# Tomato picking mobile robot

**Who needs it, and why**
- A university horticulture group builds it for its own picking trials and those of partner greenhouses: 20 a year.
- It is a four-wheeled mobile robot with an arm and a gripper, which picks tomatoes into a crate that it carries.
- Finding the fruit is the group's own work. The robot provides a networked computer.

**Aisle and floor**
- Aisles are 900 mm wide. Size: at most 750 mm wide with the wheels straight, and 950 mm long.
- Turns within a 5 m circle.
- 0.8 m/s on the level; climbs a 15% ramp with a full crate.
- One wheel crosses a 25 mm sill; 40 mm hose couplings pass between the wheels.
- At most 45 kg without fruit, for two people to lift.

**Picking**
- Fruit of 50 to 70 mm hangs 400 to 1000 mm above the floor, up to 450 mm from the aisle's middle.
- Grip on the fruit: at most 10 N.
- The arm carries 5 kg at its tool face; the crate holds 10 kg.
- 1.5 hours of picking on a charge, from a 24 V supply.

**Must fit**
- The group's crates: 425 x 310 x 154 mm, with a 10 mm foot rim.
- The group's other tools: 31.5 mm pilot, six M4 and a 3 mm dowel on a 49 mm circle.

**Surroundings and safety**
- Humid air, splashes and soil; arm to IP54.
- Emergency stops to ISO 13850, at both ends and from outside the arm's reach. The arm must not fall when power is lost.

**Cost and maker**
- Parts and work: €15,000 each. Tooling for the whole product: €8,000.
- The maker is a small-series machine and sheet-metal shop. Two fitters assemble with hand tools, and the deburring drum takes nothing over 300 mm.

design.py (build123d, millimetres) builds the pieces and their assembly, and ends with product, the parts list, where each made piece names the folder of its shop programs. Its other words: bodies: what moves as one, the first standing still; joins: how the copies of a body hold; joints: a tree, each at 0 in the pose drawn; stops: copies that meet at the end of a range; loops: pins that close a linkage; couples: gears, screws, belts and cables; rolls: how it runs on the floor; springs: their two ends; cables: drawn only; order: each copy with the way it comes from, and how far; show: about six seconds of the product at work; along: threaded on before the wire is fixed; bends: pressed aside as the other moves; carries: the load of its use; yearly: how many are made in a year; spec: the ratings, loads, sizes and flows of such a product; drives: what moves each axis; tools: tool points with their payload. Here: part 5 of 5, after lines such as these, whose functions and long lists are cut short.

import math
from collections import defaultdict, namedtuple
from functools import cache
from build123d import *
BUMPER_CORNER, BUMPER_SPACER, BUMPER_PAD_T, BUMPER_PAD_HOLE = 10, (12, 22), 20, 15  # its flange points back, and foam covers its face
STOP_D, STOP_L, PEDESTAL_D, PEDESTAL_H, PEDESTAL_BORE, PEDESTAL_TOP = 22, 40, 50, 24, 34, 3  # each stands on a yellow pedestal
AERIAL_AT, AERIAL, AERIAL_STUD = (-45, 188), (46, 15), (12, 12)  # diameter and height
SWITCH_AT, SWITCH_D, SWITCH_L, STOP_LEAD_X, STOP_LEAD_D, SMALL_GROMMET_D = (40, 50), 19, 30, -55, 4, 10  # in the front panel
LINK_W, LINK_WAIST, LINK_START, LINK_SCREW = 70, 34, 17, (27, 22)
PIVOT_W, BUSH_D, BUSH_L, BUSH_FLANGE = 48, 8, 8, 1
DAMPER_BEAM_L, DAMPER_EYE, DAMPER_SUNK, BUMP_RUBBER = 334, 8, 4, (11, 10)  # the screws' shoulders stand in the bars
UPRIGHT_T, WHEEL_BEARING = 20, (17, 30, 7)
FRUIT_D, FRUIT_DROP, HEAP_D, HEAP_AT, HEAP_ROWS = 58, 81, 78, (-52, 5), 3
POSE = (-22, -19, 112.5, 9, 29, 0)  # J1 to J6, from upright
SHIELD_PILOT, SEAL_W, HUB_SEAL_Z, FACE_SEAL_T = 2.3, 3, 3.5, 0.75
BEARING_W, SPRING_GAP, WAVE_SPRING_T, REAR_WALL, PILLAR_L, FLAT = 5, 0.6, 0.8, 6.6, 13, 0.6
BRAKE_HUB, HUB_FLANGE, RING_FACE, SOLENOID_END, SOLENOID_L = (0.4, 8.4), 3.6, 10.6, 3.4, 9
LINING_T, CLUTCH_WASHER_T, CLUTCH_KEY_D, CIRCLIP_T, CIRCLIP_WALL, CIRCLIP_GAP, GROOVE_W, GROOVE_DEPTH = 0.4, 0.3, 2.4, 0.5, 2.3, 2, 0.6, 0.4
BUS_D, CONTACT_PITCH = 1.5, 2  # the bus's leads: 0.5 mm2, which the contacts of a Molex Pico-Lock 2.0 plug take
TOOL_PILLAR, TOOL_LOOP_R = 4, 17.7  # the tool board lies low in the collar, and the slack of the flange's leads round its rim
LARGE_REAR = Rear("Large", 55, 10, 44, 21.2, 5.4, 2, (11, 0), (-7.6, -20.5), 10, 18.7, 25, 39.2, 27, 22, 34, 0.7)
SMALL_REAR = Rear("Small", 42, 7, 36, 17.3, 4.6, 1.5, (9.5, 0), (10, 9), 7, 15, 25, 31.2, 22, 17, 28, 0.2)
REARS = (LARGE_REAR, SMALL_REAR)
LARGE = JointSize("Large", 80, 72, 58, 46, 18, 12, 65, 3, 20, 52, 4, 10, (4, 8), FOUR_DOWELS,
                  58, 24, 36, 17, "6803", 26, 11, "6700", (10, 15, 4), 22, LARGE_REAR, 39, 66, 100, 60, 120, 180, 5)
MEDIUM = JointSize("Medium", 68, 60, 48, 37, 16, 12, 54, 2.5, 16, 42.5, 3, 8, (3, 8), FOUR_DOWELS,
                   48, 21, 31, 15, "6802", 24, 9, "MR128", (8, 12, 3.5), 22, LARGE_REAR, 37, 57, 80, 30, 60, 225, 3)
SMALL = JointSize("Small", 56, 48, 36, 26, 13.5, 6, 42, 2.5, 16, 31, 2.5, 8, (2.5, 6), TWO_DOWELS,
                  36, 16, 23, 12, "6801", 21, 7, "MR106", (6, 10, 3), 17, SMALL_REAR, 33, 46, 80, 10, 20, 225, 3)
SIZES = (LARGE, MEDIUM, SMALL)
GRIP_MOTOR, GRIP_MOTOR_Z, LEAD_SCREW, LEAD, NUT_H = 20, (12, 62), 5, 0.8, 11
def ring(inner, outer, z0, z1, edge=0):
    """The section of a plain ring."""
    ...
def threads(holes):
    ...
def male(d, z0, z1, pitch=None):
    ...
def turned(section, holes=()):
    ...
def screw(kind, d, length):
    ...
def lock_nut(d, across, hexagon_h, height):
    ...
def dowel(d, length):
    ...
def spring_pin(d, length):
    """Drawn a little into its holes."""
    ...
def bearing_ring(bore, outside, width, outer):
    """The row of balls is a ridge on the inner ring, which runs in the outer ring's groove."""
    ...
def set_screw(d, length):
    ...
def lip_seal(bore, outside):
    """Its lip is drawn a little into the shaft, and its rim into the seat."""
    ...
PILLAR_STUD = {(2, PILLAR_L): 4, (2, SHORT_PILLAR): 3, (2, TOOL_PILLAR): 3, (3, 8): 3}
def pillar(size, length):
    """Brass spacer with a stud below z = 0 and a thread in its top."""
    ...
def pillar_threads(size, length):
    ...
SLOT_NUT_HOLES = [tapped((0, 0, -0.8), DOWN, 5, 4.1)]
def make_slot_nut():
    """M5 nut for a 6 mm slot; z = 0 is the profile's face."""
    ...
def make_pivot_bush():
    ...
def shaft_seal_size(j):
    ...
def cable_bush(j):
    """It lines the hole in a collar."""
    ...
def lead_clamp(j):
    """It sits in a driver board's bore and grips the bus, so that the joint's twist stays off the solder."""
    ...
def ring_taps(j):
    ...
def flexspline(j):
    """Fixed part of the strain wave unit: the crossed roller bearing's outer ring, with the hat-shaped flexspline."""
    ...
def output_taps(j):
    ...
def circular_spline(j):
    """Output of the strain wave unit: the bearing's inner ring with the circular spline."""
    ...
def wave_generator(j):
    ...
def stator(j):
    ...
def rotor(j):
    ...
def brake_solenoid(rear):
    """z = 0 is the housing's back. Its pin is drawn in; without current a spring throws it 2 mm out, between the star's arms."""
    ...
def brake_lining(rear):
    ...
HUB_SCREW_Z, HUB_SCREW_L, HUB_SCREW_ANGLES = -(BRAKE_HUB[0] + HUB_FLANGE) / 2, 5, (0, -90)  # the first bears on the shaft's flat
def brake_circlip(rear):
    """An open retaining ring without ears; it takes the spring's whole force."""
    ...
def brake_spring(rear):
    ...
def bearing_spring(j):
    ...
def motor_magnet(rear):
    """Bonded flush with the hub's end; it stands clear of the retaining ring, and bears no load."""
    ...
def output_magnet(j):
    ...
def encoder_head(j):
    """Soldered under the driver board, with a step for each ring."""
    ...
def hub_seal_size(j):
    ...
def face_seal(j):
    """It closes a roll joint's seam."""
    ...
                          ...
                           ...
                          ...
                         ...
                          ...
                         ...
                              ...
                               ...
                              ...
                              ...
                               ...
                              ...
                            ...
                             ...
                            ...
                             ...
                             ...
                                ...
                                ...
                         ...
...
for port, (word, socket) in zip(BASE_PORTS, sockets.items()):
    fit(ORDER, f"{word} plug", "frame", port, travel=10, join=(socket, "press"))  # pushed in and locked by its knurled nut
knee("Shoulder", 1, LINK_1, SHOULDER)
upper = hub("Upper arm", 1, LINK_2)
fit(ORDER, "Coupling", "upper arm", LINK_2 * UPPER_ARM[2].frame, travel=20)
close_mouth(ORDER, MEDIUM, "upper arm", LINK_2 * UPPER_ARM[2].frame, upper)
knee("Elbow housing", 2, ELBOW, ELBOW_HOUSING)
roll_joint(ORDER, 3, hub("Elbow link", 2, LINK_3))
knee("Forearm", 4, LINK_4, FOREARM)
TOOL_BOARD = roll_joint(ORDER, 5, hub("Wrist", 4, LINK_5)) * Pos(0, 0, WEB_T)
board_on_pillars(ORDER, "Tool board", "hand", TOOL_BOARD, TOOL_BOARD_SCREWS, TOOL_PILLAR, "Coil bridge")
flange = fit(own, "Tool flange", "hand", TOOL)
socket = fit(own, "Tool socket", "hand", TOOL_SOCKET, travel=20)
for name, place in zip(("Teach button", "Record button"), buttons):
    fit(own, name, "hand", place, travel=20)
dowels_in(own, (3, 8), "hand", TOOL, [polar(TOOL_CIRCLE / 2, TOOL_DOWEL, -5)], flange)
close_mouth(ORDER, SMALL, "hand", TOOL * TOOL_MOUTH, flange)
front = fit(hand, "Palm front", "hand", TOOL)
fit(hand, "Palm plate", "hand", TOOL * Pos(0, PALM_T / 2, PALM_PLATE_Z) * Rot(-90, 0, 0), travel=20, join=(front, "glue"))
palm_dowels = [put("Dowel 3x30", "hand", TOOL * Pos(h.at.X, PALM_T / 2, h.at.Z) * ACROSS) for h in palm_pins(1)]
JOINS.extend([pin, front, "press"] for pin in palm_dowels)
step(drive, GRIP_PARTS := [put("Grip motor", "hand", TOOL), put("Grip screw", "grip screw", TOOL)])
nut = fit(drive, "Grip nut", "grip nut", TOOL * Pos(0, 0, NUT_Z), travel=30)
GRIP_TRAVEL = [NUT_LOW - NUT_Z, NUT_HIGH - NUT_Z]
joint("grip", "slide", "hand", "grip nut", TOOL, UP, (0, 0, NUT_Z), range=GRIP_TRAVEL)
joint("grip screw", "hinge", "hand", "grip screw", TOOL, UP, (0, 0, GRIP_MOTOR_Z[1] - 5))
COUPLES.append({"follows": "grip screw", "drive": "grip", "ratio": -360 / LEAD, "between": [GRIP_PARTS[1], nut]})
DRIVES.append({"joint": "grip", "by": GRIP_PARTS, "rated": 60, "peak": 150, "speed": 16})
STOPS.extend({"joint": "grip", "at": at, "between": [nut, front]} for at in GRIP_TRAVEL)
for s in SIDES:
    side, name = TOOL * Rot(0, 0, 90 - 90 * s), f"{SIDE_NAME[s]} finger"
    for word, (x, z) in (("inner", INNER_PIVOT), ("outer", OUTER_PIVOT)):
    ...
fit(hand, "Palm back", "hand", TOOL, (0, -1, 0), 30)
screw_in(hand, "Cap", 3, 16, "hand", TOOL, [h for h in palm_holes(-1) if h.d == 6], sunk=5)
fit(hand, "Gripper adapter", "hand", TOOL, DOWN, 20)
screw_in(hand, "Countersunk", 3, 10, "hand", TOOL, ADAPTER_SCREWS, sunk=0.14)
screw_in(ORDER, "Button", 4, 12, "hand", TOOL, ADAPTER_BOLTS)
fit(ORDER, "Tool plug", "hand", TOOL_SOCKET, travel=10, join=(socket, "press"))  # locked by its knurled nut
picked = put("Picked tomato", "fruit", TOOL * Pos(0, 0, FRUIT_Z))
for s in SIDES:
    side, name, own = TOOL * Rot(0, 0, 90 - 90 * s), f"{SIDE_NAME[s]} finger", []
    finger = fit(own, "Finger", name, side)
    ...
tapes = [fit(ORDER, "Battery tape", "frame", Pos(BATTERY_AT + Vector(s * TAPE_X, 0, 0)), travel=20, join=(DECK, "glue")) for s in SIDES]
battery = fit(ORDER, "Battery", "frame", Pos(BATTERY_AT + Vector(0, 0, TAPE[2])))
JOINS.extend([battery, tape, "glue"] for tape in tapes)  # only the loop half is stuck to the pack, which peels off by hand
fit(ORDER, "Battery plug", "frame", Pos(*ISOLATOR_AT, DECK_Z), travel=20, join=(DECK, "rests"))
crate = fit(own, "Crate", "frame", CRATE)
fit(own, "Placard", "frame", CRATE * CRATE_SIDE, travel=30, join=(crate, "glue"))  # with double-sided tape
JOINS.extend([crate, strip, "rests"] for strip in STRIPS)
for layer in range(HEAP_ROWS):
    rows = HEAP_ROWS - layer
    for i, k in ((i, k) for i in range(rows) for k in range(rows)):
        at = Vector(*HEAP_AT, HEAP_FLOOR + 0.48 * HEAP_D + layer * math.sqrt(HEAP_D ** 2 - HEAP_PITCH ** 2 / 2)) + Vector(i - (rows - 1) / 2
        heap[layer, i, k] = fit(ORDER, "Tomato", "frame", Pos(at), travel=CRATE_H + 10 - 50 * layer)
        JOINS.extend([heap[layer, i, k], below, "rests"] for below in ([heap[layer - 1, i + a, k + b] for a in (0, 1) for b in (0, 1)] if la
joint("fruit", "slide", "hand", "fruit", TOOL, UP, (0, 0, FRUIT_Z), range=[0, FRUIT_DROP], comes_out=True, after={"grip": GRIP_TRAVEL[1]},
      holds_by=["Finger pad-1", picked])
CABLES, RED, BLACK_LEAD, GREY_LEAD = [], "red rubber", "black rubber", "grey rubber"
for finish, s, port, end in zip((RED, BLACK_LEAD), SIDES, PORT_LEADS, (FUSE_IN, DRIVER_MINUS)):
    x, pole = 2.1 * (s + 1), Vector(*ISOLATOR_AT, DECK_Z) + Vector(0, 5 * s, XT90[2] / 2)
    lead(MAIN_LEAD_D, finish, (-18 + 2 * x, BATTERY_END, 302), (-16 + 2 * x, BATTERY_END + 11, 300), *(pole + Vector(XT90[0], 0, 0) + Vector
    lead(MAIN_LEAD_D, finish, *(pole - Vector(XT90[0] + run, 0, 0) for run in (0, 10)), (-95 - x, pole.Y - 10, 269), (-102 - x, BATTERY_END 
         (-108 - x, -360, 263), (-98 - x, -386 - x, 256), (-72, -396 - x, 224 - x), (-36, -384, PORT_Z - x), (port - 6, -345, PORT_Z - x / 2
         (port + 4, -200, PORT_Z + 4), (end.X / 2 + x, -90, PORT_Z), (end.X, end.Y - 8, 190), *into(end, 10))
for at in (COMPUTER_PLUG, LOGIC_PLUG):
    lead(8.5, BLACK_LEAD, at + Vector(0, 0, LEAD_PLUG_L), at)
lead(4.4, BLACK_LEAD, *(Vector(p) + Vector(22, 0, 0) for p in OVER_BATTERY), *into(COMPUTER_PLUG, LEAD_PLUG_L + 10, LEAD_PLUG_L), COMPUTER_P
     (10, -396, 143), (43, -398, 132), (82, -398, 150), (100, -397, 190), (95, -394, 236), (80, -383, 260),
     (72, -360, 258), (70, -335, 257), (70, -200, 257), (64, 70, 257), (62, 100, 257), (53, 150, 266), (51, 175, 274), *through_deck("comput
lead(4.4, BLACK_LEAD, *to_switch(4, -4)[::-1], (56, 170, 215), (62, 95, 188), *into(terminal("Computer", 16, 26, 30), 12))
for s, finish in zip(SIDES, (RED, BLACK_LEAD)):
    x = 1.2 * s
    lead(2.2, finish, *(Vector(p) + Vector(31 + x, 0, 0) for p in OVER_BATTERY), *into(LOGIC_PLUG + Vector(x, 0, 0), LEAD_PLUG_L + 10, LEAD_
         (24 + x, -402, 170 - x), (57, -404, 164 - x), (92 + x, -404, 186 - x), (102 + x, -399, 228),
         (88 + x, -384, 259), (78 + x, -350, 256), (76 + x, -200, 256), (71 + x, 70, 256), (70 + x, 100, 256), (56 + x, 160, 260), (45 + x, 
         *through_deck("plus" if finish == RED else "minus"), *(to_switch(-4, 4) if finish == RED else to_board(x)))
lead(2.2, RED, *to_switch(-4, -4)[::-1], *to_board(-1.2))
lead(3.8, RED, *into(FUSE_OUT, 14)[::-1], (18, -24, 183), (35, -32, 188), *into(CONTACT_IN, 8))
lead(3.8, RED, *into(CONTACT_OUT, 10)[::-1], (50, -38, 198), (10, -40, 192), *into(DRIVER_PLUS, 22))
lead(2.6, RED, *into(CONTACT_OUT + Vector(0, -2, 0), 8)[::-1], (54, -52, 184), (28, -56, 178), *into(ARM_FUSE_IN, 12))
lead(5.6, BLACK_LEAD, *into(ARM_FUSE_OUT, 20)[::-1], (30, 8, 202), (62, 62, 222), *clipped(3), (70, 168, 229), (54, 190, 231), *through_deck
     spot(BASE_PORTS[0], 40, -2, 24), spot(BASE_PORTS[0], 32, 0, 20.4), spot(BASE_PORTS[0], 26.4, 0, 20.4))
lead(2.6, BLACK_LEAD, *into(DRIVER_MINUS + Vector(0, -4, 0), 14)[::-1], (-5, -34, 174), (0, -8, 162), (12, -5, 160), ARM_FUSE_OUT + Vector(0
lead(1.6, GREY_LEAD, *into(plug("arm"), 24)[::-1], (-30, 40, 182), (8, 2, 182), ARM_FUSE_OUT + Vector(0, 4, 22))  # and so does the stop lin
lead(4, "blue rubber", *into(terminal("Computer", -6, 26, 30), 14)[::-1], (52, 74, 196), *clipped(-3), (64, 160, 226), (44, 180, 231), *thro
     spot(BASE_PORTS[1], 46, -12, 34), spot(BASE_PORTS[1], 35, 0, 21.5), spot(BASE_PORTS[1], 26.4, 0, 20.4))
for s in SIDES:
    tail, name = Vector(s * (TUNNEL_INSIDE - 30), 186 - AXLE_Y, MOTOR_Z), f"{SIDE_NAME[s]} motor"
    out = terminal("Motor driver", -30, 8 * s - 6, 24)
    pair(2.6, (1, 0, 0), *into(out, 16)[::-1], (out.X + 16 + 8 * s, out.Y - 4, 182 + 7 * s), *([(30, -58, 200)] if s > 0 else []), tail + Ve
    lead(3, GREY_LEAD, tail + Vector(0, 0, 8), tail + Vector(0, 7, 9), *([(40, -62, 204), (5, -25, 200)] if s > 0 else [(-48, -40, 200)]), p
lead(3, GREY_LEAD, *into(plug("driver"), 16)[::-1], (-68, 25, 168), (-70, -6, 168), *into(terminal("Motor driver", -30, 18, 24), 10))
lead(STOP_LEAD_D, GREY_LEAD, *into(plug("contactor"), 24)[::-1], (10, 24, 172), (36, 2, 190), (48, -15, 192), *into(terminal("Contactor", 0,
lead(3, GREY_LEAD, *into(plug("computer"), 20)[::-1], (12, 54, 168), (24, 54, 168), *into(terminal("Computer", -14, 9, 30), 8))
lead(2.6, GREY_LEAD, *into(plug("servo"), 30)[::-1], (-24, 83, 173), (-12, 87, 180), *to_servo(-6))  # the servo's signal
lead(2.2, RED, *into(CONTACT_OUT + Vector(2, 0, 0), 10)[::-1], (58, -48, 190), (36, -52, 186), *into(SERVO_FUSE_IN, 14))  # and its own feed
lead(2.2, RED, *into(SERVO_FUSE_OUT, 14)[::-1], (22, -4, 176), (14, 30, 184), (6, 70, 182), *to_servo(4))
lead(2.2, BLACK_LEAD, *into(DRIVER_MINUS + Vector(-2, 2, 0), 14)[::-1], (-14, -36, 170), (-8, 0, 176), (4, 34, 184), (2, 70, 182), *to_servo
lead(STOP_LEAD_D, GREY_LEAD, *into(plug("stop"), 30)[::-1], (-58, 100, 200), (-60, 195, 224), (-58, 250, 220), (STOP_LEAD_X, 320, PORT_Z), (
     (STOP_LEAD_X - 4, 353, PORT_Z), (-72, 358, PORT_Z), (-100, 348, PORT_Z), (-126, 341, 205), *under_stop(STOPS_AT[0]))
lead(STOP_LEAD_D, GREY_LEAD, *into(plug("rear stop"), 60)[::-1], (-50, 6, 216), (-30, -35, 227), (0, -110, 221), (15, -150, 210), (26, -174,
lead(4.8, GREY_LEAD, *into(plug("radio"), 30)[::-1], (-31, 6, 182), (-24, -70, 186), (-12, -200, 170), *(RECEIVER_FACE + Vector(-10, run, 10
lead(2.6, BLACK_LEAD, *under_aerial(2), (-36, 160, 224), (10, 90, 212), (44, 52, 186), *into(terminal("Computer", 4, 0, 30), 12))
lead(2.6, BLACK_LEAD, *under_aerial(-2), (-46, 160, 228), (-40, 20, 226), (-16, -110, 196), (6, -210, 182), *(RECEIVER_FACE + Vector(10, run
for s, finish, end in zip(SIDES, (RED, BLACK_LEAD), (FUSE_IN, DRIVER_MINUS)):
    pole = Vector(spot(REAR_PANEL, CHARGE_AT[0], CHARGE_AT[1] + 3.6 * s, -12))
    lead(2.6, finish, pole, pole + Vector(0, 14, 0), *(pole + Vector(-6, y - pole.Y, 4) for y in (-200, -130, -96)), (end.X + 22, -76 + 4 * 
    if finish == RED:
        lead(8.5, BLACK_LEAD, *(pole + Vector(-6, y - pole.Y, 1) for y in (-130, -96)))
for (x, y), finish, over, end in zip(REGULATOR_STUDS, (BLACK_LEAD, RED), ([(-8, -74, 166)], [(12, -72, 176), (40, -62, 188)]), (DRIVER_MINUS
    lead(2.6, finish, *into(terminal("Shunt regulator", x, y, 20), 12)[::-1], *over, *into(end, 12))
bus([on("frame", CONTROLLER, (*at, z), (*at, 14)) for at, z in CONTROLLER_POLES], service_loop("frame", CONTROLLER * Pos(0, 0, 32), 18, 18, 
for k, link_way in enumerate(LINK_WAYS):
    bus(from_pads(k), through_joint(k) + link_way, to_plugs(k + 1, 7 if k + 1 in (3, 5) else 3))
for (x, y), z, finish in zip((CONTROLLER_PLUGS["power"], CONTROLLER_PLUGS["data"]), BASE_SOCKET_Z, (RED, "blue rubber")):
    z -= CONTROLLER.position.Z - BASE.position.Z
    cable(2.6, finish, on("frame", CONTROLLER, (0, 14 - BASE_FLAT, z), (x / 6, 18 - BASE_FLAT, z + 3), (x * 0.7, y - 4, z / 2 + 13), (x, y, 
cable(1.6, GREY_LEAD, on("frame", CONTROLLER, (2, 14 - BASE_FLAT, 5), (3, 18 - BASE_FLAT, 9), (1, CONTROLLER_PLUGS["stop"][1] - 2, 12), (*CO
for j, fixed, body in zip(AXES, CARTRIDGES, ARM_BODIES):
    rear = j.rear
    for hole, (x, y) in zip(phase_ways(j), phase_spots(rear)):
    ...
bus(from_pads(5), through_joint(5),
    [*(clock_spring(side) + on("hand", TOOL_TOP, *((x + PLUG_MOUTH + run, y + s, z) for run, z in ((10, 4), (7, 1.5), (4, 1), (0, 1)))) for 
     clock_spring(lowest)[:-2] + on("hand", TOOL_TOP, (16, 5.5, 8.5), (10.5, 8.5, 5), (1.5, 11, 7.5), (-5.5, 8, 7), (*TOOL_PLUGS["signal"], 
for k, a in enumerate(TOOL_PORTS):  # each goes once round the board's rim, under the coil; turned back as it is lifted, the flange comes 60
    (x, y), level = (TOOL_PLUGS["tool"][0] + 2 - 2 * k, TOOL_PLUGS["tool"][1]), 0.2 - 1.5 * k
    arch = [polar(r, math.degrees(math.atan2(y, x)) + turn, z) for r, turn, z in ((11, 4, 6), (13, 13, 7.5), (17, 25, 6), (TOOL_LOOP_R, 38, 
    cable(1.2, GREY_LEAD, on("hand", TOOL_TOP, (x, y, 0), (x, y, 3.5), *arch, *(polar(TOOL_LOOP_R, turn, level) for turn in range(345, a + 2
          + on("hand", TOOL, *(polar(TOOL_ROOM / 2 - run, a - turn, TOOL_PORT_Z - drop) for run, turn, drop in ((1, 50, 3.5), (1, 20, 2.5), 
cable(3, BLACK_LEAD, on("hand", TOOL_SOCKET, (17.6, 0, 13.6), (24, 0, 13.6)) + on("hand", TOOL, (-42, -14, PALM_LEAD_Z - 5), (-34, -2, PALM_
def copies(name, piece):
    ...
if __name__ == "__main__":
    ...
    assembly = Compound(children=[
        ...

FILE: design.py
        *copies("Pillar M3x8", pillar(3, 8)),  # Pillar M3x8
        *copies("Chassis board", make_chassis_board()),  # Chassis board
        *copies("Servo plate", make_servo_plate()),  # Servo plate
        *copies("Servo", make_servo()),  # Servo
        *copies("Servo disc", make_servo_disc()),  # Servo disc
        *copies("Steering horn", make_steering_horn()),  # Steering horn
        *copies("Cable clip", make_cable_clip()),  # Cable clip
        *copies("Hatch gasket", make_hatch_gasket()),  # Hatch gasket
        *copies("Hatch", make_hatch()),  # Hatch
        *copies("Damper beam", make_damper_beam()),  # Damper beam
        *copies("Pivot lug", make_pivot_lug()),  # Pivot lug
        *copies("Pivot bush", make_pivot_bush()),  # Pivot bush
        *copies("Wishbone", make_wishbone()),  # Wishbone
        *copies("Link fork", make_link_fork()),  # Link fork
        *copies("Damper bar", make_damper_bar()),  # Damper bar
        *copies("Pivot bolt", shoulder_screw(6, LINK_W, 5, 9.5)),  # Pivot bolt
        *copies("Lock nut M5", lock_nut(5, 8, 4.7, 6.2)),  # Lock nut M5
        *copies("Shaft yoke", make_shaft_yoke()),  # Shaft yoke
        *copies("Shaft cross", make_shaft_cross()),  # Shaft cross
        *copies("Shaft sleeve", make_shaft_sleeve()),  # Shaft sleeve
        *copies("Shaft spline", make_shaft_spline()),  # Shaft spline
        *copies("Rear upright", make_rear_upright()),  # Rear upright
        *copies("Bearing 6903 outer", bearing_ring(*WHEEL_BEARING, True)),  # Bearing 6903 outer
        *copies("Bearing 6903 inner", bearing_ring(*WHEEL_BEARING, False)),  # Bearing 6903 inner
        *copies("Bearing retainer", make_bearing_retainer()),  # Bearing retainer
        *copies("Rear axle", make_rear_axle()),  # Rear axle
        *copies("Rear spacer", make_rear_spacer()),  # Rear spacer
        *copies("Key", make_key()),  # Key
        *copies("Wheel hub", make_wheel_hub()),  # Wheel hub
        *copies("Washer M12", turned(ring(13, 24, 0, 2.5))),  # Washer M12
        *copies("Lock nut M12", lock_nut(12, 18, 10.8, 14.4)),  # Lock nut M12
        *copies("Spring pin", spring_pin(4, 20)),  # Spring pin
        *copies("Damper rod", make_damper_rod()),  # Damper rod
        *copies("Damper body", make_damper_body()),  # Damper body
        *copies("Bump rubber", make_bump_rubber()),  # Bump rubber
        *copies("Spring", make_spring()),  # Spring
        *copies("Damper collar", make_damper_collar()),  # Damper collar
        *copies("Damper screw", shoulder_screw(6, DAMPER_EYE + DAMPER_SUNK, 5, 8)),  # Damper screw
        *copies("Front carrier", make_front_carrier()),  # Front carrier
        *copies("Knuckle", make_knuckle()),  # Knuckle
        *copies("Front axle", make_front_axle()),  # Front axle
        *copies("Front spacer", make_front_spacer()),  # Front spacer
        *copies("Kingpin", shoulder_screw(6, BUSH_L + 2, 5, 8)),  # Kingpin
        *copies("Tie rod", make_tie_rod()),  # Tie rod
        *copies("Rod ball", make_rod_ball()),  # Rod ball
        *copies("Boot", make_boot()),  # Boot
        *copies("Rear panel", make_rear_panel()),  # Rear panel
        *copies("Port trim", make_port_trim()),  # Port trim
        *copies("Stop receiver", make_stop_receiver()),  # Stop receiver
        *copies("Charge socket", make_charge_socket()),  # Charge socket
        *copies("Front panel", make_front_panel()),  # Front panel
        *copies("Main switch", make_main_switch()),  # Main switch
        *copies("Main switch nut", make_main_switch_nut()),  # Main switch nut
        *copies("Small grommet", make_small_grommet()),  # Small grommet
        *copies("Towing tab", make_towing_tab()),  # Towing tab
        *copies("Lock nut M4", lock_nut(4, 7, 3.2, 5)),  # Lock nut M4
        *copies("Post", make_post()),  # Post
        *copies("Slot nut", make_slot_nut()),  # Slot nut
        *copies("End beam", make_end_beam()),  # End beam
        *copies("Side rail", make_side_rail()),  # Side rail
        *copies("Gusset", make_gusset()),  # Gusset
        *copies("Deck", make_deck()),  # Deck
        *copies("Crate bearer", make_crate_bearer()),  # Crate bearer
        *copies("Grip strip", make_grip_strip()),  # Grip strip
        *copies("Stop pedestal", make_stop_pedestal()),  # Stop pedestal
        *copies("Stop button", make_stop_button()),  # Stop button
        *copies("Stop button nut", make_stop_nut()),  # Stop button nut
        *copies("Aerial", make_aerial()),  # Aerial
        *copies("Aerial nut", make_aerial_nut()),  # Aerial nut
        *copies("Crate stop", make_crate_stop()),  # Crate stop
        *copies("Grommet", make_grommet()),  # Grommet
        *copies("Arm plate", make_arm_plate()),  # Arm plate
        *copies("Side cover", make_side_cover()),  # Side cover
        *copies("Washer M5", turned(ring(5.3, 10, 0, 1))),  # Washer M5
        *copies("Bumper spacer", make_bumper_spacer()),  # Bumper spacer
        *copies("Bumper", make_bumper()),  # Bumper
        *copies("Bumper pad", make_bumper_pad()),  # Bumper pad
        *copies("Rim", make_rim()),  # Rim
        *copies("Tyre", make_tyre()),  # Tyre
        *copies("Base", make_base()),  # Base
        *copies("Large housing", make_large_housing()),  # Large housing
        *copies("Large bearing spring", bearing_spring(LARGE)),  # Large bearing spring

        *copies("Bearing 6803 outer", bearing_ring(LARGE.journal, LARGE.bearing_d, BEARING_W, True)),  # Bearing 6803 outer
        *copies("Bearing 6803 inner", bearing_ring(LARGE.journal, LARGE.bearing_d, BEARING_W, False)),  # Bearing 6803 inner
        *copies("Large stator", stator(LARGE)),  # Large stator
        *copies("Large rotor shaft", make_large_rotor_shaft()),  # Large rotor shaft
        *copies("Large rotor", rotor(LARGE)),  # Large rotor
        *copies("Large shield", make_large_shield()),  # Large shield
        *copies("Large shaft seal", lip_seal(*shaft_seal_size(LARGE))),  # Large shaft seal
        *copies("Large flexspline", flexspline(LARGE)),  # Large flexspline
        *copies("Large circular spline", circular_spline(LARGE)),  # Large circular spline
        *copies("Large wave generator", wave_generator(LARGE)),  # Large wave generator
        *copies("Large centre tube", make_large_centre_tube()),  # Large centre tube
        *copies("Large brake hub", make_large_brake_hub()),  # Large brake hub
        *copies("Bearing 6700 outer", bearing_ring(*LARGE.guide_size, True)),  # Bearing 6700 outer
        *copies("Bearing 6700 inner", bearing_ring(*LARGE.guide_size, False)),  # Bearing 6700 inner
        *copies("Large brake", brake_solenoid(LARGE_REAR)),  # Large brake
        *copies("Large brake disc", make_large_brake_disc()),  # Large brake disc
        *copies("Large brake lining", brake_lining(LARGE_REAR)),  # Large brake lining
        *copies("Large clutch washer", make_large_clutch_washer()),  # Large clutch washer
        *copies("Large brake spring", brake_spring(LARGE_REAR)),  # Large brake spring
        *copies("Large brake circlip", brake_circlip(LARGE_REAR)),  # Large brake circlip
        *copies("Pillar M2x13", pillar(2, 13)),  # Pillar M2x13
        *copies("Large motor magnet", motor_magnet(LARGE_REAR)),  # Large motor magnet
        *copies("Large output magnet", output_magnet(LARGE)),  # Large output magnet
        *copies("Large driver board", make_large_driver_board()),  # Large driver board
        *copies("Large encoder head", encoder_head(LARGE)),  # Large encoder head
        *copies("Large lead clamp", lead_clamp(LARGE)),  # Large lead clamp
        *copies("Medium lead clamp", lead_clamp(MEDIUM)),  # Medium lead clamp
        *copies("Large face seal", face_seal(LARGE)),  # Large face seal
        *copies("Large band", make_large_band()),  # Large band
        *copies("Large collar", make_large_collar()),  # Large collar
        *copies("Large cable bush", cable_bush(LARGE)),  # Large cable bush
        *copies("Base cover", make_base_cover()),  # Base cover
        *copies("Pillar M2x6", pillar(2, 6)),  # Pillar M2x6
        *copies("Controller board", make_controller_board()),  # Controller board
        *copies("Power socket", panel_socket(12, 14)),  # Power socket
        *copies("Data socket", panel_socket(12, 14)),  # Data socket
        *copies("Power plug", angled_plug(12)),  # Power plug
        *copies("Data plug", angled_plug(12)),  # Data plug
        *copies("Shoulder", make_shoulder()),  # Shoulder
        *copies("Upper arm", make_upper_arm()),  # Upper arm
        *copies("Large cap", make_large_cap()),  # Large cap
        *copies("Large cap gasket", make_large_cap_gasket()),  # Large cap gasket
        *copies("Large hub seal", lip_seal(*hub_seal_size(LARGE))),  # Large hub seal
        *copies("Coupling", make_coupling()),  # Coupling
        *copies("Medium band", make_medium_band()),  # Medium band
        *copies("Elbow housing", make_elbow_housing()),  # Elbow housing
        *copies("Medium housing", make_medium_housing()),  # Medium housing
        *copies("Medium bearing spring", bearing_spring(MEDIUM)),  # Medium bearing spring
        *copies("Bearing 6802 outer", bearing_ring(MEDIUM.journal, MEDIUM.bearing_d, BEARING_W, True)),  # Bearing 6802 outer
        *copies("Bearing 6802 inner", bearing_ring(MEDIUM.journal, MEDIUM.bearing_d, BEARING_W, False)),  # Bearing 6802 inner
        *copies("Medium stator", stator(MEDIUM)),  # Medium stator
        *copies("Medium rotor shaft", make_medium_rotor_shaft()),  # Medium rotor shaft
        *copies("Medium rotor", rotor(MEDIUM)),  # Medium rotor
        *copies("Medium shield", make_medium_shield()),  # Medium shield
        *copies("Medium shaft seal", lip_seal(*shaft_seal_size(MEDIUM))),  # Medium shaft seal
        *copies("Medium flexspline", flexspline(MEDIUM)),  # Medium flexspline
        *copies("Medium circular spline", circular_spline(MEDIUM)),  # Medium circular spline
        *copies("Medium wave generator", wave_generator(MEDIUM)),  # Medium wave generator
        *copies("Medium centre tube", make_medium_centre_tube()),  # Medium centre tube
        *copies("Medium brake hub", make_medium_brake_hub()),  # Medium brake hub
        *copies("Medium brake spring", brake_spring(LARGE_REAR)),  # Medium brake spring
        *copies("Bearing MR128 outer", bearing_ring(*MEDIUM.guide_size, True)),  # Bearing MR128 outer
        *copies("Bearing MR128 inner", bearing_ring(*MEDIUM.guide_size, False)),  # Bearing MR128 inner
        *copies("Medium output magnet", output_magnet(MEDIUM)),  # Medium output magnet
        *copies("Elbow link", make_elbow_link()),  # Elbow link
        *copies("Medium cap", make_medium_cap()),  # Medium cap
        *copies("Medium cap gasket", make_medium_cap_gasket()),  # Medium cap gasket
        *copies("Medium hub seal", lip_seal(*hub_seal_size(MEDIUM))),  # Medium hub seal
        *copies("Small housing", make_small_housing()),  # Small housing
        *copies("Small bearing spring", bearing_spring(SMALL)),  # Small bearing spring
        *copies("Bearing 6801 outer", bearing_ring(SMALL.journal, SMALL.bearing_d, BEARING_W, True)),  # Bearing 6801 outer
        *copies("Bearing 6801 inner", bearing_ring(SMALL.journal, SMALL.bearing_d, BEARING_W, False)),  # Bearing 6801 inner
        *copies("Small stator", stator(SMALL)),  # Small stator
        *copies("Small rotor shaft", make_small_rotor_shaft()),  # Small rotor shaft
        *copies("Small rotor", rotor(SMALL)),  # Small rotor
        *copies("Small shield", make_small_shield()),  # Small shield
        *copies("Small shaft seal", lip_seal(*shaft_seal_size(SMALL))),  # Small shaft seal
        *copies("Small flexspline", flexspline(SMALL)),  # Small flexspline
        *copies("Small circular spline", circular_spline(SMALL)),  # Small circular spline
        *copies("Small wave generator", wave_generator(SMALL)),  # Small wave generator
        *copies("Small centre tube", make_small_centre_tube()),  # Small centre tube
        *copies("Small brake hub", make_small_brake_hub()),  # Small brake hub
        *copies("Bearing MR106 outer", bearing_ring(*SMALL.guide_size, True)),  # Bearing MR106 outer
        *copies("Bearing MR106 inner", bearing_ring(*SMALL.guide_size, False)),  # Bearing MR106 inner
        *copies("Small brake", brake_solenoid(SMALL_REAR)),  # Small brake
        *copies("Small brake disc", make_small_brake_disc()),  # Small brake disc
        *copies("Small brake lining", brake_lining(SMALL_REAR)),  # Small brake lining
        *copies("Small clutch washer", make_small_clutch_washer()),  # Small clutch washer
        *copies("Small brake spring", brake_spring(SMALL_REAR)),  # Small brake spring
        *copies("Small brake circlip", brake_circlip(SMALL_REAR)),  # Small brake circlip
        *copies("Small motor magnet", motor_magnet(SMALL_REAR)),  # Small motor magnet
        *copies("Small output magnet", output_magnet(SMALL)),  # Small output magnet
        *copies("Small driver board", make_small_driver_board()),  # Small driver board
        *copies("Small encoder head", encoder_head(SMALL)),  # Small encoder head
        *copies("Small lead clamp", lead_clamp(SMALL)),  # Small lead clamp
        *copies("Small face seal", face_seal(SMALL)),  # Small face seal
        *copies("Small band", make_small_band()),  # Small band
        *copies("Small collar", make_small_collar()),  # Small collar
        *copies("Small cable bush", cable_bush(SMALL)),  # Small cable bush
        *copies("Forearm", make_forearm()),  # Forearm
        *copies("Wrist", make_wrist()),  # Wrist
        *copies("Small cap", make_small_cap()),  # Small cap
        *copies("Small cap gasket", make_small_cap_gasket()),  # Small cap gasket
        *copies("Small hub seal", lip_seal(*hub_seal_size(SMALL))),  # Small hub seal
        *copies("Pillar M2x4", pillar(2, TOOL_PILLAR)),  # Pillar M2x4
        *copies("Tool board", make_tool_board()),  # Tool board
        *copies("Coil bridge", make_coil_bridge()),  # Coil bridge
        *copies("Tool flange", make_tool_flange()),  # Tool flange
        *copies("Tool socket", panel_socket(8, 8)),  # Tool socket
        *copies("Teach button", make_teach_button()),  # Teach button
        *copies("Record button", make_record_button()),  # Record button
        *copies("Palm front", make_palm_front()),  # Palm front
        *copies("Palm plate", make_palm_plate()),  # Palm plate
        *copies("Dowel 3x30", dowel(3, 30)),  # Dowel 3x30
        *copies("Grip motor", make_grip_motor()),  # Grip motor
        *copies("Grip screw", make_grip_screw()),  # Grip screw
        *copies("Grip nut", make_grip_nut()),  # Grip nut
        *copies("Inner link", make_inner_link()),  # Inner link
        *copies("Outer link", make_outer_link()),  # Outer link
        *copies("Palm back", make_palm_back()),  # Palm back
        *copies("Gripper adapter", make_gripper_adapter()),  # Gripper adapter
        *copies("Tool plug", angled_plug(8)),  # Tool plug
        *copies("Picked tomato", make_picked_tomato()),  # Picked tomato
        *copies("Finger", make_finger()),  # Finger
        *copies("Finger pad", make_finger_pad()),  # Finger pad
        *copies("Dowel 3x20", dowel(3, 20)),  # Dowel 3x20
        *copies("Dowel 4x8", dowel(*LARGE.dowel)),  # Dowel 4x8
        *copies("Dowel 2.5x6", dowel(*SMALL.dowel)),  # Dowel 2.5x6
        *copies("Dowel 3x8", dowel(3, 8)),  # Dowel 3x8
        *copies("Dowel 4x12", dowel(4, 12)),  # Dowel 4x12
        *copies("Battery tape", make_battery_tape()),  # Battery tape
        *copies("Battery", make_battery()),  # Battery
        *copies("Battery plug", make_battery_plug()),  # Battery plug
        *copies("Crate", make_crate()),  # Crate
        *copies("Placard", make_placard()),  # Placard
        *copies("Tomato", make_tomato()),  # Tomato
        *copies("Button screw M4x10", screw("Button", 4, 10)),  # Button screw M4x10
        *copies("Button screw M5x16", screw("Button", 5, 16)),  # Button screw M5x16
        *copies("Cap screw M3x5", screw("Cap", 3, 5)),  # Cap screw M3x5
        *copies("Button screw M4x16", screw("Button", 4, 16)),  # Button screw M4x16
        *copies("Button screw M3x12", screw("Button", 3, 12)),  # Button screw M3x12
        *copies("Cap screw M4x20", screw("Cap", 4, 20)),  # Cap screw M4x20
        *copies("Button screw M4x12", screw("Button", 4, 12)),  # Button screw M4x12
        *copies("Button screw M3x6", screw("Button", 3, 6)),  # Button screw M3x6
        *copies("Set screw M2x5", set_screw(2, HUB_SCREW_L)),  # Set screw M2x5
        *copies("Countersunk screw M2.5x6", screw("Countersunk", 2.5, 6)),  # Countersunk screw M2.5x6
        *copies("Button screw M3x8", screw("Button", 3, 8)),  # Button screw M3x8
        *copies("Button screw M5x20", screw("Button", 5, 20)),  # Button screw M5x20
        *copies("Cap screw M5x25", screw("Cap", 5, 25)),  # Cap screw M5x25
        *copies("Button screw M5x30", screw("Button", 5, 30)),  # Button screw M5x30
        *copies("Cap screw M5x14", screw("Cap", 5, 14)),  # Cap screw M5x14
        *copies("Button screw M5x8", screw("Button", 5, 8)),  # Button screw M5x8
        *copies("Button screw M5x35", screw("Button", 5, 35)),  # Button screw M5x35
        *copies("Cap screw M6x12", screw("Cap", 6, 12)),  # Cap screw M6x12
        *copies("Cap screw M3x20", screw("Cap", 3, 20)),  # Cap screw M3x20
        *copies("Cap screw M2x5", screw("Cap", 2, 5)),  # Cap screw M2x5
        *copies("Countersunk screw M2.5x8", screw("Countersunk", 2.5, 8)),  # Countersunk screw M2.5x8
        *copies("Countersunk screw M2x8", screw("Countersunk", 2, 8)),  # Countersunk screw M2x8
        *copies("Cap screw M6x20", screw("Cap", 6, 20)),  # Cap screw M6x20
        *copies("Cap screw M2x8", screw("Cap", 2, 8)),  # Cap screw M2x8
        *copies("Cap screw M2.5x16", screw("Cap", 2.5, 16)),  # Cap screw M2.5x16
        *copies("Button screw M2.5x8", screw("Button", 2.5, 8)),  # Button screw M2.5x8
        *copies("Cap screw M3x16", screw("Cap", 3, 16)),  # Cap screw M3x16
        *copies("Countersunk screw M3x10", screw("Countersunk", 3, 10)),  # Countersunk screw M3x10
    ])

ALU, SHEET_ALU, CAST_ALU, PROFILE_ALU = "aluminium 6061-T6", "aluminium 5052-H32", "aluminium A356", "aluminium 6063-T6"
WHITE, BLACK, STEEL = "white paint", "black paint", "steel"


def made(material, finish, *names, **words):
    return {name: {"folder": name.lower().replace(" ", "_"), "material": material, "finish": finish, **words} for name in names}


def unit(name, finish, grams, **words):
    return {"bought": name, "finish": finish, "grams": grams, **words}


# A brake slips at 2 x friction x spring force x mean radius x ratio. With a friction of 0.3 to 0.4 that is 77 to 103 N m at J1 and J2, 38 to 51 at J3
# and 13 to 18 at the wrist: over each joint's rated torque, and under its gear's peak.
def joint_units(j, reducer_g, motor_g, torque, brake_newtons):
    reducer = f"flat hollow strain wave reducer {j.seat} x {j.reducer}, {j.ratio}:1, {j.rated} N m, with sealed crossed roller bearing, made to the arm maker's drawing"
    motor = f"frameless brushless motor {j.stator} x {j.stack}, 24 V, {torque} N m"
    guide = "ball bearing {} 2RS, {} x {} x {}".format(j.guide, *j.guide_size)
    return {f"{j.name} flexspline": unit(reducer, STEEL, reducer_g[0], threads=threads(ring_taps(j))),
            f"{j.name} circular spline": unit(reducer, STEEL, reducer_g[1], threads=threads(output_taps(j))),
            f"{j.name} wave generator": unit(reducer, STEEL, reducer_g[2]),
            f"{j.name} stator": unit(motor, "copper", motor_g[0]), f"{j.name} rotor": unit(motor, "blackened steel", motor_g[1]),
            f"{j.name} output magnet": unit(f"nonius encoder ring {j.output_ring} x {j.guide_size[0]}, 1.28 mm poles, on a steel hub", "dark grey plastic", 3),
            f"{j.name} bearing spring": unit(f"wave spring for a {j.bearing_d} mm bearing, 1.5 mm free, 40 N fitted", STEEL, 0.4, material="spring steel", flexible=True),
            f"{j.name} brake spring": unit(f"wave spring {j.rear.flange} x {j.rear.spigot}, 2 mm free, {brake_newtons} N fitted", STEEL, 0.5, material="spring steel", flexible=True),
            f"{j.name} lead clamp": unit(f"cable clamp grommet {j.rear.board_bore} mm, for {j.leads} leads of {BUS_D} mm", "black rubber", 0.4, material="rubber"),
            f"{j.name} shaft seal": unit("lip seal {} x {} x {}, NBR".format(*shaft_seal_size(j), SEAL_W), "black rubber", 1, material="rubber NBR"),
            f"{j.name} hub seal": unit("lip seal {} x {} x {}, NBR".format(*hub_seal_size(j), SEAL_W), "black rubber", 2, material="rubber NBR"),
            **{f"Bearing {j.bearing} {part}": {"bought": f"BEARING {j.bearing}"} for part in ("outer", "inner")},
            **{f"Bearing {j.guide} {part}": unit(guide, STEEL, round(j.guide_size[1] * share, 1)) for part, share in (("outer", 0.08), ("inner", 0.04))}}


def rear_units(rear, brake_g):
    return {f"{rear.name} brake": unit(f"pull solenoid {rear.solenoid} x {SOLENOID_L}, 24 V 1.5 W, with a spring-ejected 3 mm locking pin", "blackened steel", brake_g),
            f"{rear.name} brake lining": unit(f"dry friction lining {rear.flange} x {rear.spigot} x {LINING_T}, friction 0.35 on steel", "brown plastic", 0.1),
            f"{rear.name} brake circlip": unit(f"single-turn retaining ring for a {rear.spigot} mm shaft, {CIRCLIP_T} thick", STEEL, 0.6, material="spring steel", flexible=True),
            f"{rear.name} motor magnet": unit(f"nonius encoder ring {rear.motor_ring} x {rear.spigot}, 1.28 mm poles, on a steel hub", "dark grey plastic", brake_g - 1),
            f"{rear.name} encoder head": unit("absolute encoder head for two nonius rings, 3.3 V, SPI, with non-volatile turn counter", "black plastic", 1)}


def posed(*angles):
    return {f"J{k + 1}": angle - start for k, (angle, start) in enumerate(zip(angles, POSE))}


GEARMOTOR = "DC motor 24 V 100 W with right-angle 40:1 planetary gearbox, encoder and brake"
DRIVE_SHAFT, DAMPER = "telescopic drive shaft with two universal joints, 12 mm bores", "oil damper with 26 mm stroke, spring collar and bump rubber"
STEERING_SERVO, TIE_ROD, WHEEL = "steering servo 24 V, 6 N m", "tie rod M6 with its rubber bellows and two high-angle rod ends: ISO 12240-4 K 6 with M5 misalignment spacers, 24 degrees", "wheel 10 inch, block-tread pneumatic tyre on a 4 inch rim"
GRIP_DRIVE, STOP_BUTTON = "DC motor 24 V 5 W with gearbox, encoder and M5 lead screw", "emergency stop button 22 mm, latching, two NC contacts"
POWER_SWITCH, AERIAL_UNIT = "latching push switch 19 mm, two poles, 24 V 5 A", "puck aerial for wireless network and radio stop, M12 stud"

product = {
    "name": "Tomato picking rover",
    "yearly": 20,
    "pieces": {
        **made(CAST_ALU, WHITE, "Shoulder", "Upper arm", "Elbow housing", "Elbow link", "Forearm", "Wrist"),
        **made(ALU, WHITE, "Base", "Coupling", "Large collar", "Small collar"),
        **made(ALU, "aluminium", *(f"{j.name} {word}" for j in SIZES for word in ("housing", "shield")), "Steering horn", "Tool flange", "Gripper adapter", "Arm plate",
               "Tunnel wall", "Servo plate", "Panel cleat", "Pivot lug", "Link fork", "Damper bar", "Rear upright", "Front carrier", "Knuckle", "Wheel hub"),
        **made(ALU, "yellow paint", "Stop pedestal"),
        **made("aluminium 7075-T6", "aluminium", "Wishbone"),
        **made("stainless steel 304", "stainless steel", *(f"{j.name} centre tube" for j in SIZES), *(f"{rear.name} clutch washer" for rear in REARS), "Bearing retainer"),
        **made("stainless spring steel 301", "stainless steel", *(f"{rear.name} brake disc" for rear in REARS)),
        **made("structural steel S355", "zinc steel", "Towing tab"),
        **made("steel C45", STEEL, *(f"{j.name} {word}" for j in SIZES for word in ("rotor shaft", "brake hub"))),
        **made("stainless steel 303", "stainless steel", "Rear axle", "Front axle", "Rear spacer", "Front spacer"),
        **made(SHEET_ALU, "aluminium", "Floor", "Deck", "Rear panel", "Front panel", "Side cover", "Hatch", "Bumper", "Base cover", "Palm plate"),
        **made(PROFILE_ALU, "aluminium", "Post", "End beam", "Side rail", "Damper beam", "Crate bearer"),
        **made(ALU, BLACK, "Palm front", "Palm back", "Inner link", "Outer link"),
        **made("brass C360", "brass", "Grip nut"),
        **made("PA12", "black plastic", "Large cap", "Medium cap", "Small cap", "Finger", "Crate stop", "Coil bridge"),
        **made("foam", "black rubber", *(f"{j.name} cap gasket" for j in SIZES), "Hatch gasket", "Bumper pad"),
        **made("rubber EPDM", "black rubber", "Large band", "Medium band", "Small band", "Finger pad"),
        **made("spring steel", "blackened steel", "Spring"),
        **made("acrylic", "#14a5e6 plastic", "Placard"),
        **made("FR4", "green plastic", "Large driver board", "Small driver board", "Controller board", "Tool board", "Chassis board"),
        **joint_units(LARGE, (165, 150, 40), (195, 78), 0.86, 105),
        **joint_units(MEDIUM, (105, 90, 22), (120, 50), 0.54, 65),
        **joint_units(SMALL, (65, 45, 10), (54, 19), 0.18, 28),
        **rear_units(LARGE_REAR, 5), **rear_units(SMALL_REAR, 3),
        **{name: {"bought": standard, "finish": "zinc steel"} for name, standard in SCREWS.items()},
        "Set screw M2x5": {"bought": "ISO4026 M2x5"},
        **{f"Lock nut M{d}": {"bought": f"ISO10511 M{d}"} for d in (4, 5, 12)},
        **{f"Dowel {size}": {"bought": f"ISO2338 {size}"} for size in ("2.5x6", "3x30", "3x20", "3x8", "4x8", "4x12")},
        "Spring pin": unit("spring pin ISO 8752 4 x 20", "blackened steel", 1.3),
        **{f"Bearing 6903 {part}": unit("sealed ball bearing 6903 2RS, {} x {} x {}".format(*WHEEL_BEARING), STEEL, grams) for part, grams in (("outer", 12), ("inner", 6))},
        "Bumper spacer": unit("aluminium spacer {} x {} for M5".format(*BUMPER_SPACER), "aluminium", 5),
        **{f"Pillar M{d}x{length}": unit(f"brass pillar M{d} x {length}, male-female", "brass", round(d * d * length / 75 + 0.2, 1), threads=pillar_threads(d, length)) for d, length in PILLAR_STUD},
        **{f"Washer M{d}": {"bought": f"ISO7089 M{d}"} for d in (5, 12)},
        "Key": unit("parallel key DIN 6885 A 5 x 5 x 16", STEEL, 3),
        "Slot nut": unit("slot nut M5 for 6 mm slots", "zinc steel", 2, threads=threads(SLOT_NUT_HOLES)),
        "Gusset": unit("corner bracket 28 x 28 for 20 mm profile", "grey paint", 11),
        "Pivot bush": unit("flanged plain bearing 6 x 8 x 8, polymer", "dark grey plastic", 0.4),
        "Pivot bolt": unit("shoulder screw ISO 7379 6 x 70 M5", "blackened steel", 19, threads=[male(5, 0, -9.5)]),
        "Damper screw": unit("shoulder screw ISO 7379 6 x 12 M5, with locking patch", "stainless steel", 6, threads=[male(5, 0, -8)]),
        "Kingpin": unit("shoulder screw ISO 7379 6 x 10 M5, with locking patch", "stainless steel", 6, threads=[male(5, 0, -8)]),
        "Damper body": unit(DAMPER, "aluminium", 24), "Damper rod": unit(DAMPER, "chrome", 16), "Damper collar": unit(DAMPER, "aluminium", 3),
        "Bump rubber": unit(DAMPER, "black rubber", 1, material="rubber"),
        "Gearmotor": unit(GEARMOTOR, BLACK, 1950, threads=threads(GEARMOTOR_TAPS)), "Gearmotor shaft": unit(GEARMOTOR, STEEL, 50),
        **{f"Shaft {part}": unit(DRIVE_SHAFT, "blackened steel", grams) for part, grams in (("yoke", 29), ("cross", 7), ("sleeve", 120), ("spline", 80))},
        "Servo": unit(STEERING_SERVO, BLACK, 160), "Servo disc": unit(STEERING_SERVO, "aluminium", 8, threads=threads(SERVO_DISC_TAPS)),
        "Tie rod": unit(TIE_ROD, "blackened steel", 85), "Rod ball": unit(TIE_ROD, STEEL, 7), "Boot": unit(TIE_ROD, "black rubber", 6, material="rubber EPDM"),
        "Rim": unit(WHEEL, "zinc steel", 500), "Tyre": unit(WHEEL, "black rubber", 1000, material="rubber NR"),
        "Grip motor": unit(GRIP_DRIVE, STEEL, 60), "Grip screw": unit(GRIP_DRIVE, STEEL, 8, threads=[male(LEAD_SCREW, GRIP_MOTOR_Z[1] + 1, LINK_ROOM_ROOF - 0.5)]),
        "Motor driver": unit("dual DC motor driver 24 V, 2 x 15 A", BLACK, 130, threads=threads(electric_taps("Motor driver"))),
        "Fuse box": unit("three-way fuse box with a 40 A, a 10 A and a 5 A fuse", "black plastic", 55, threads=threads(electric_taps("Fuse box"))),
        "Contactor": unit("contactor 24 V coil, 50 A, with a mirror contact", "grey plastic", 130, threads=threads(electric_taps("Contactor"))),
        "Computer": unit("small computer 24 V 15 W with Ethernet and wireless", BLACK, 140, threads=threads(electric_taps("Computer"))),
        "Shunt regulator": unit("shunt regulator 26.5 V with a 3 ohm 100 W brake resistor", "aluminium", 110, threads=threads(electric_taps("Shunt regulator"))),
        "Stop receiver": unit("radio stop receiver 24 V, two NC safety contacts, with its hand-held sender", "black plastic", 50, threads=threads(RECEIVER_TAPS)),
        "Charge socket": unit("panel socket XT60E-F with captive M3 nuts", "black plastic", 7, threads=threads(CHARGE_TAPS)),
        "Battery plug": unit("plug and socket XT90-S, 90 A, anti-spark", "yellow plastic", 15),
        "Aerial": unit(AERIAL_UNIT, "black plastic", 35, threads=[male(AERIAL_STUD[0], 0, -AERIAL_STUD[1], 1)]),
        "Aerial nut": unit(AERIAL_UNIT, "brass", 4, threads=[{**male(AERIAL_STUD[0], 0, -4, 1), "male": False}]),
        "Stop button": unit(STOP_BUTTON, "red plastic", 45, threads=[male(STOP_D, 0, -14, 1)]),
        "Stop button nut": unit(STOP_BUTTON, "black plastic", 3, threads=[{**male(STOP_D, 0, -5, 1), "male": False}]),
        "Main switch": unit(POWER_SWITCH, "stainless steel", 22, threads=[male(SWITCH_D, 0, -12, 1)]),
        "Main switch nut": unit(POWER_SWITCH, "stainless steel", 5, threads=[{**male(SWITCH_D, 0, -4, 1), "male": False}]),
        "Grommet": unit("multi-hole cable grommet 22 mm", "black rubber", 2, material="rubber"), "Small grommet": unit(f"cable grommet {SMALL_GROMMET_D} x {STOP_LEAD_D}", "black rubber", 0.5, material="rubber"),
        "Port trim": unit("oval membrane grommet 68 x 36", "black rubber", 4, material="rubber"),
        **{f"{j.name} cable bush": unit(f"nylon cable bush {j.tube + 2} x {j.tube - 1}", "black plastic", 0.2) for j in (LARGE, SMALL)},
        **{f"{j.name} face seal": unit(f"self-adhesive face seal for a {j.shell} mm joint, foam with a PTFE skin", "black rubber", 0.2, material="foam") for j in (LARGE, SMALL)},
        "Cable clip": unit("self-adhesive cable clip 16 mm", "black plastic", 1),
        "Grip strip": unit("anti-slip rubber strip for 6 mm slots", "black rubber", 9, material="rubber"),
        "Battery tape": unit("self-adhesive hook-and-loop tape 25 x 120", "black plastic", 3),
        "Picked tomato": unit("tomato", "#d8301a plastic", 95, prop=True), "Tomato": unit("tomato", "#e2481c plastic", 240, prop=True),
        "Power socket": unit("panel socket M12, T-coded, four poles, 12 A", STEEL, 14, threads=[male(12, 0, -14, 1)]), "Power plug": unit("angled plug M12, T-coded, 12 A", "black plastic", 18),
        "Data socket": unit("panel socket M12, D-coded, Ethernet", STEEL, 14, threads=[male(12, 0, -14, 1)]), "Data plug": unit("angled plug M12, D-coded", "black plastic", 18),
        "Tool socket": unit("panel socket M8, keyed, six poles", STEEL, 4, threads=[male(8, 0, -8, 1)]), "Tool plug": unit("angled plug M8, keyed, six poles", STEEL, 6),
        "Teach button": unit("flat push button M8", STEEL, 4, threads=[male(8, 0, -8, 1)]),
        "Record button": unit("raised push button M8", "white plastic", 5, threads=[male(8, 0, -8, 1)]),
        "Battery": unit("lithium battery pack 24 V 15 Ah with 40 A protection board and thermistor", "#1257d6 plastic", 2000),
        "Crate": unit("storage crate 425 x 310 x 154", "#c5b4ee plastic", 600),
    },

    "bodies": BODIES,
    "joins": JOINS,
    "joints": JOINTS,
    "stops": STOPS,
    "loops": LOOPS,
    "couples": COUPLES,
    "springs": SPRINGS,
    "bends": BENDS,
    "drives": DRIVES,
    "tools": [{"on": "Tool flange-1", "at": spot(TOOL, 0, 0, 0), "payload_kg": 5}],
    "rolls": {"along": [0, 1, 0], "wheels": WHEELS},
    "order": ORDER,
    # Supply: one 24 V, 15 Ah pack (six cells in series, 25.2 V when full) with three outlets. It is charged through the XT60 socket in the rear panel and a 10 A fuse.
    #   Drive rail, 24 V 40 A: main leads > XT90 plug on the deck > 40 A fuse > contactor > motor driver (2 x 15 A, a red and black pair to each wheel motor).
    #     Behind the contactor a shunt regulator burns what the drives give back above 26.5 V, when the pack is full or cut off.
    #   Steering rail, 24 V 5 A: contactor > 5 A fuse > a red and black pair of 1 mm2 > servo (2 A, 3.3 A at its peak); its signal comes from the chassis board.
    #   Arm rail, 24 V 10 A: contactor > 10 A fuse > power plug; the arm's controller keeps the draw under 200 W, so top speed and rated torque don't come together.
    #   Logic rail, 24 V 3 A: red and black pair > fused plug > main switch > chassis board (1.1 A), which reads both wheel encoders (one grey lead a motor).
    #   Computer, 24 V 1 A: black lead > fused plug > the main switch's second pole; Ethernet to the arm's data plug, serial lead to the chassis board, coaxial lead to the aerial.
    #   Stop chain, 24 V 0.1 A behind a 0.5 A fuse: two channels, each through front button, rear button and radio stop to a force-guided relay on the chassis board.
    #     The relays' contacts in series feed the contactor's coil (0.15 A), both wheel brakes (0.5 A, by a 1 A fuse and a diode) and the arm's stop line with its six
    #     pin brakes (0.4 A, by a 0.75 A fuse and a diode). So a stop cuts every drive and closes all eight brakes without a processor, and no short in the arm holds
    #     the contactor in. The processor reads both relays, the contactor's mirror contact and all three lines, and starts again only if all have dropped.
    #   Arm: controller board > 24 V, return, CAN pair and stop line through each centre tube > six driver boards > tool board > tool socket > gripper motor and encoder.
    #     As far as J3 two leads and two contacts a pole share the 8.3 A. Each wrist board has a 5 A fuse for itself and the leads beyond it, the tool board one of 1 A.
    #   Each driver board has its own 3.3 V, the head for both encoders, a bridge with a current sensor in each phase (orange leads), bulk capacitors, and the brake's switch (yellow lead).
    "cables": CABLES,
    "carries": [{"on": ["Crate-1"], "newtons": 100}],
    "show": [{"move": {"roll": 350, "steering": 12, "front left bump": 3, "front right bump": 3, **posed(-45, -15, 70, 0, 35, 0)}, "seconds": 1.4},
             {"move": {"steering": 0, "front left bump": 0, "front right bump": 0, **posed(-90, 22, 55, 40, 20, 0)}, "seconds": 1},
             {"move": posed(-90, 22, 55, 40, 20, 150), "seconds": 0.7},
             {"move": posed(-20, -5, 85, 0, 60, 90), "seconds": 1},
             {"move": posed(23, 21, 79, 0, 80, 90), "seconds": 1},
             {"move": {"grip": GRIP_TRAVEL[1]}, "seconds": 0.5},
             {"move": {"fruit": FRUIT_DROP}, "seconds": 0.4}],
    "spec": {"grams": 39500, "volts": 24},
}
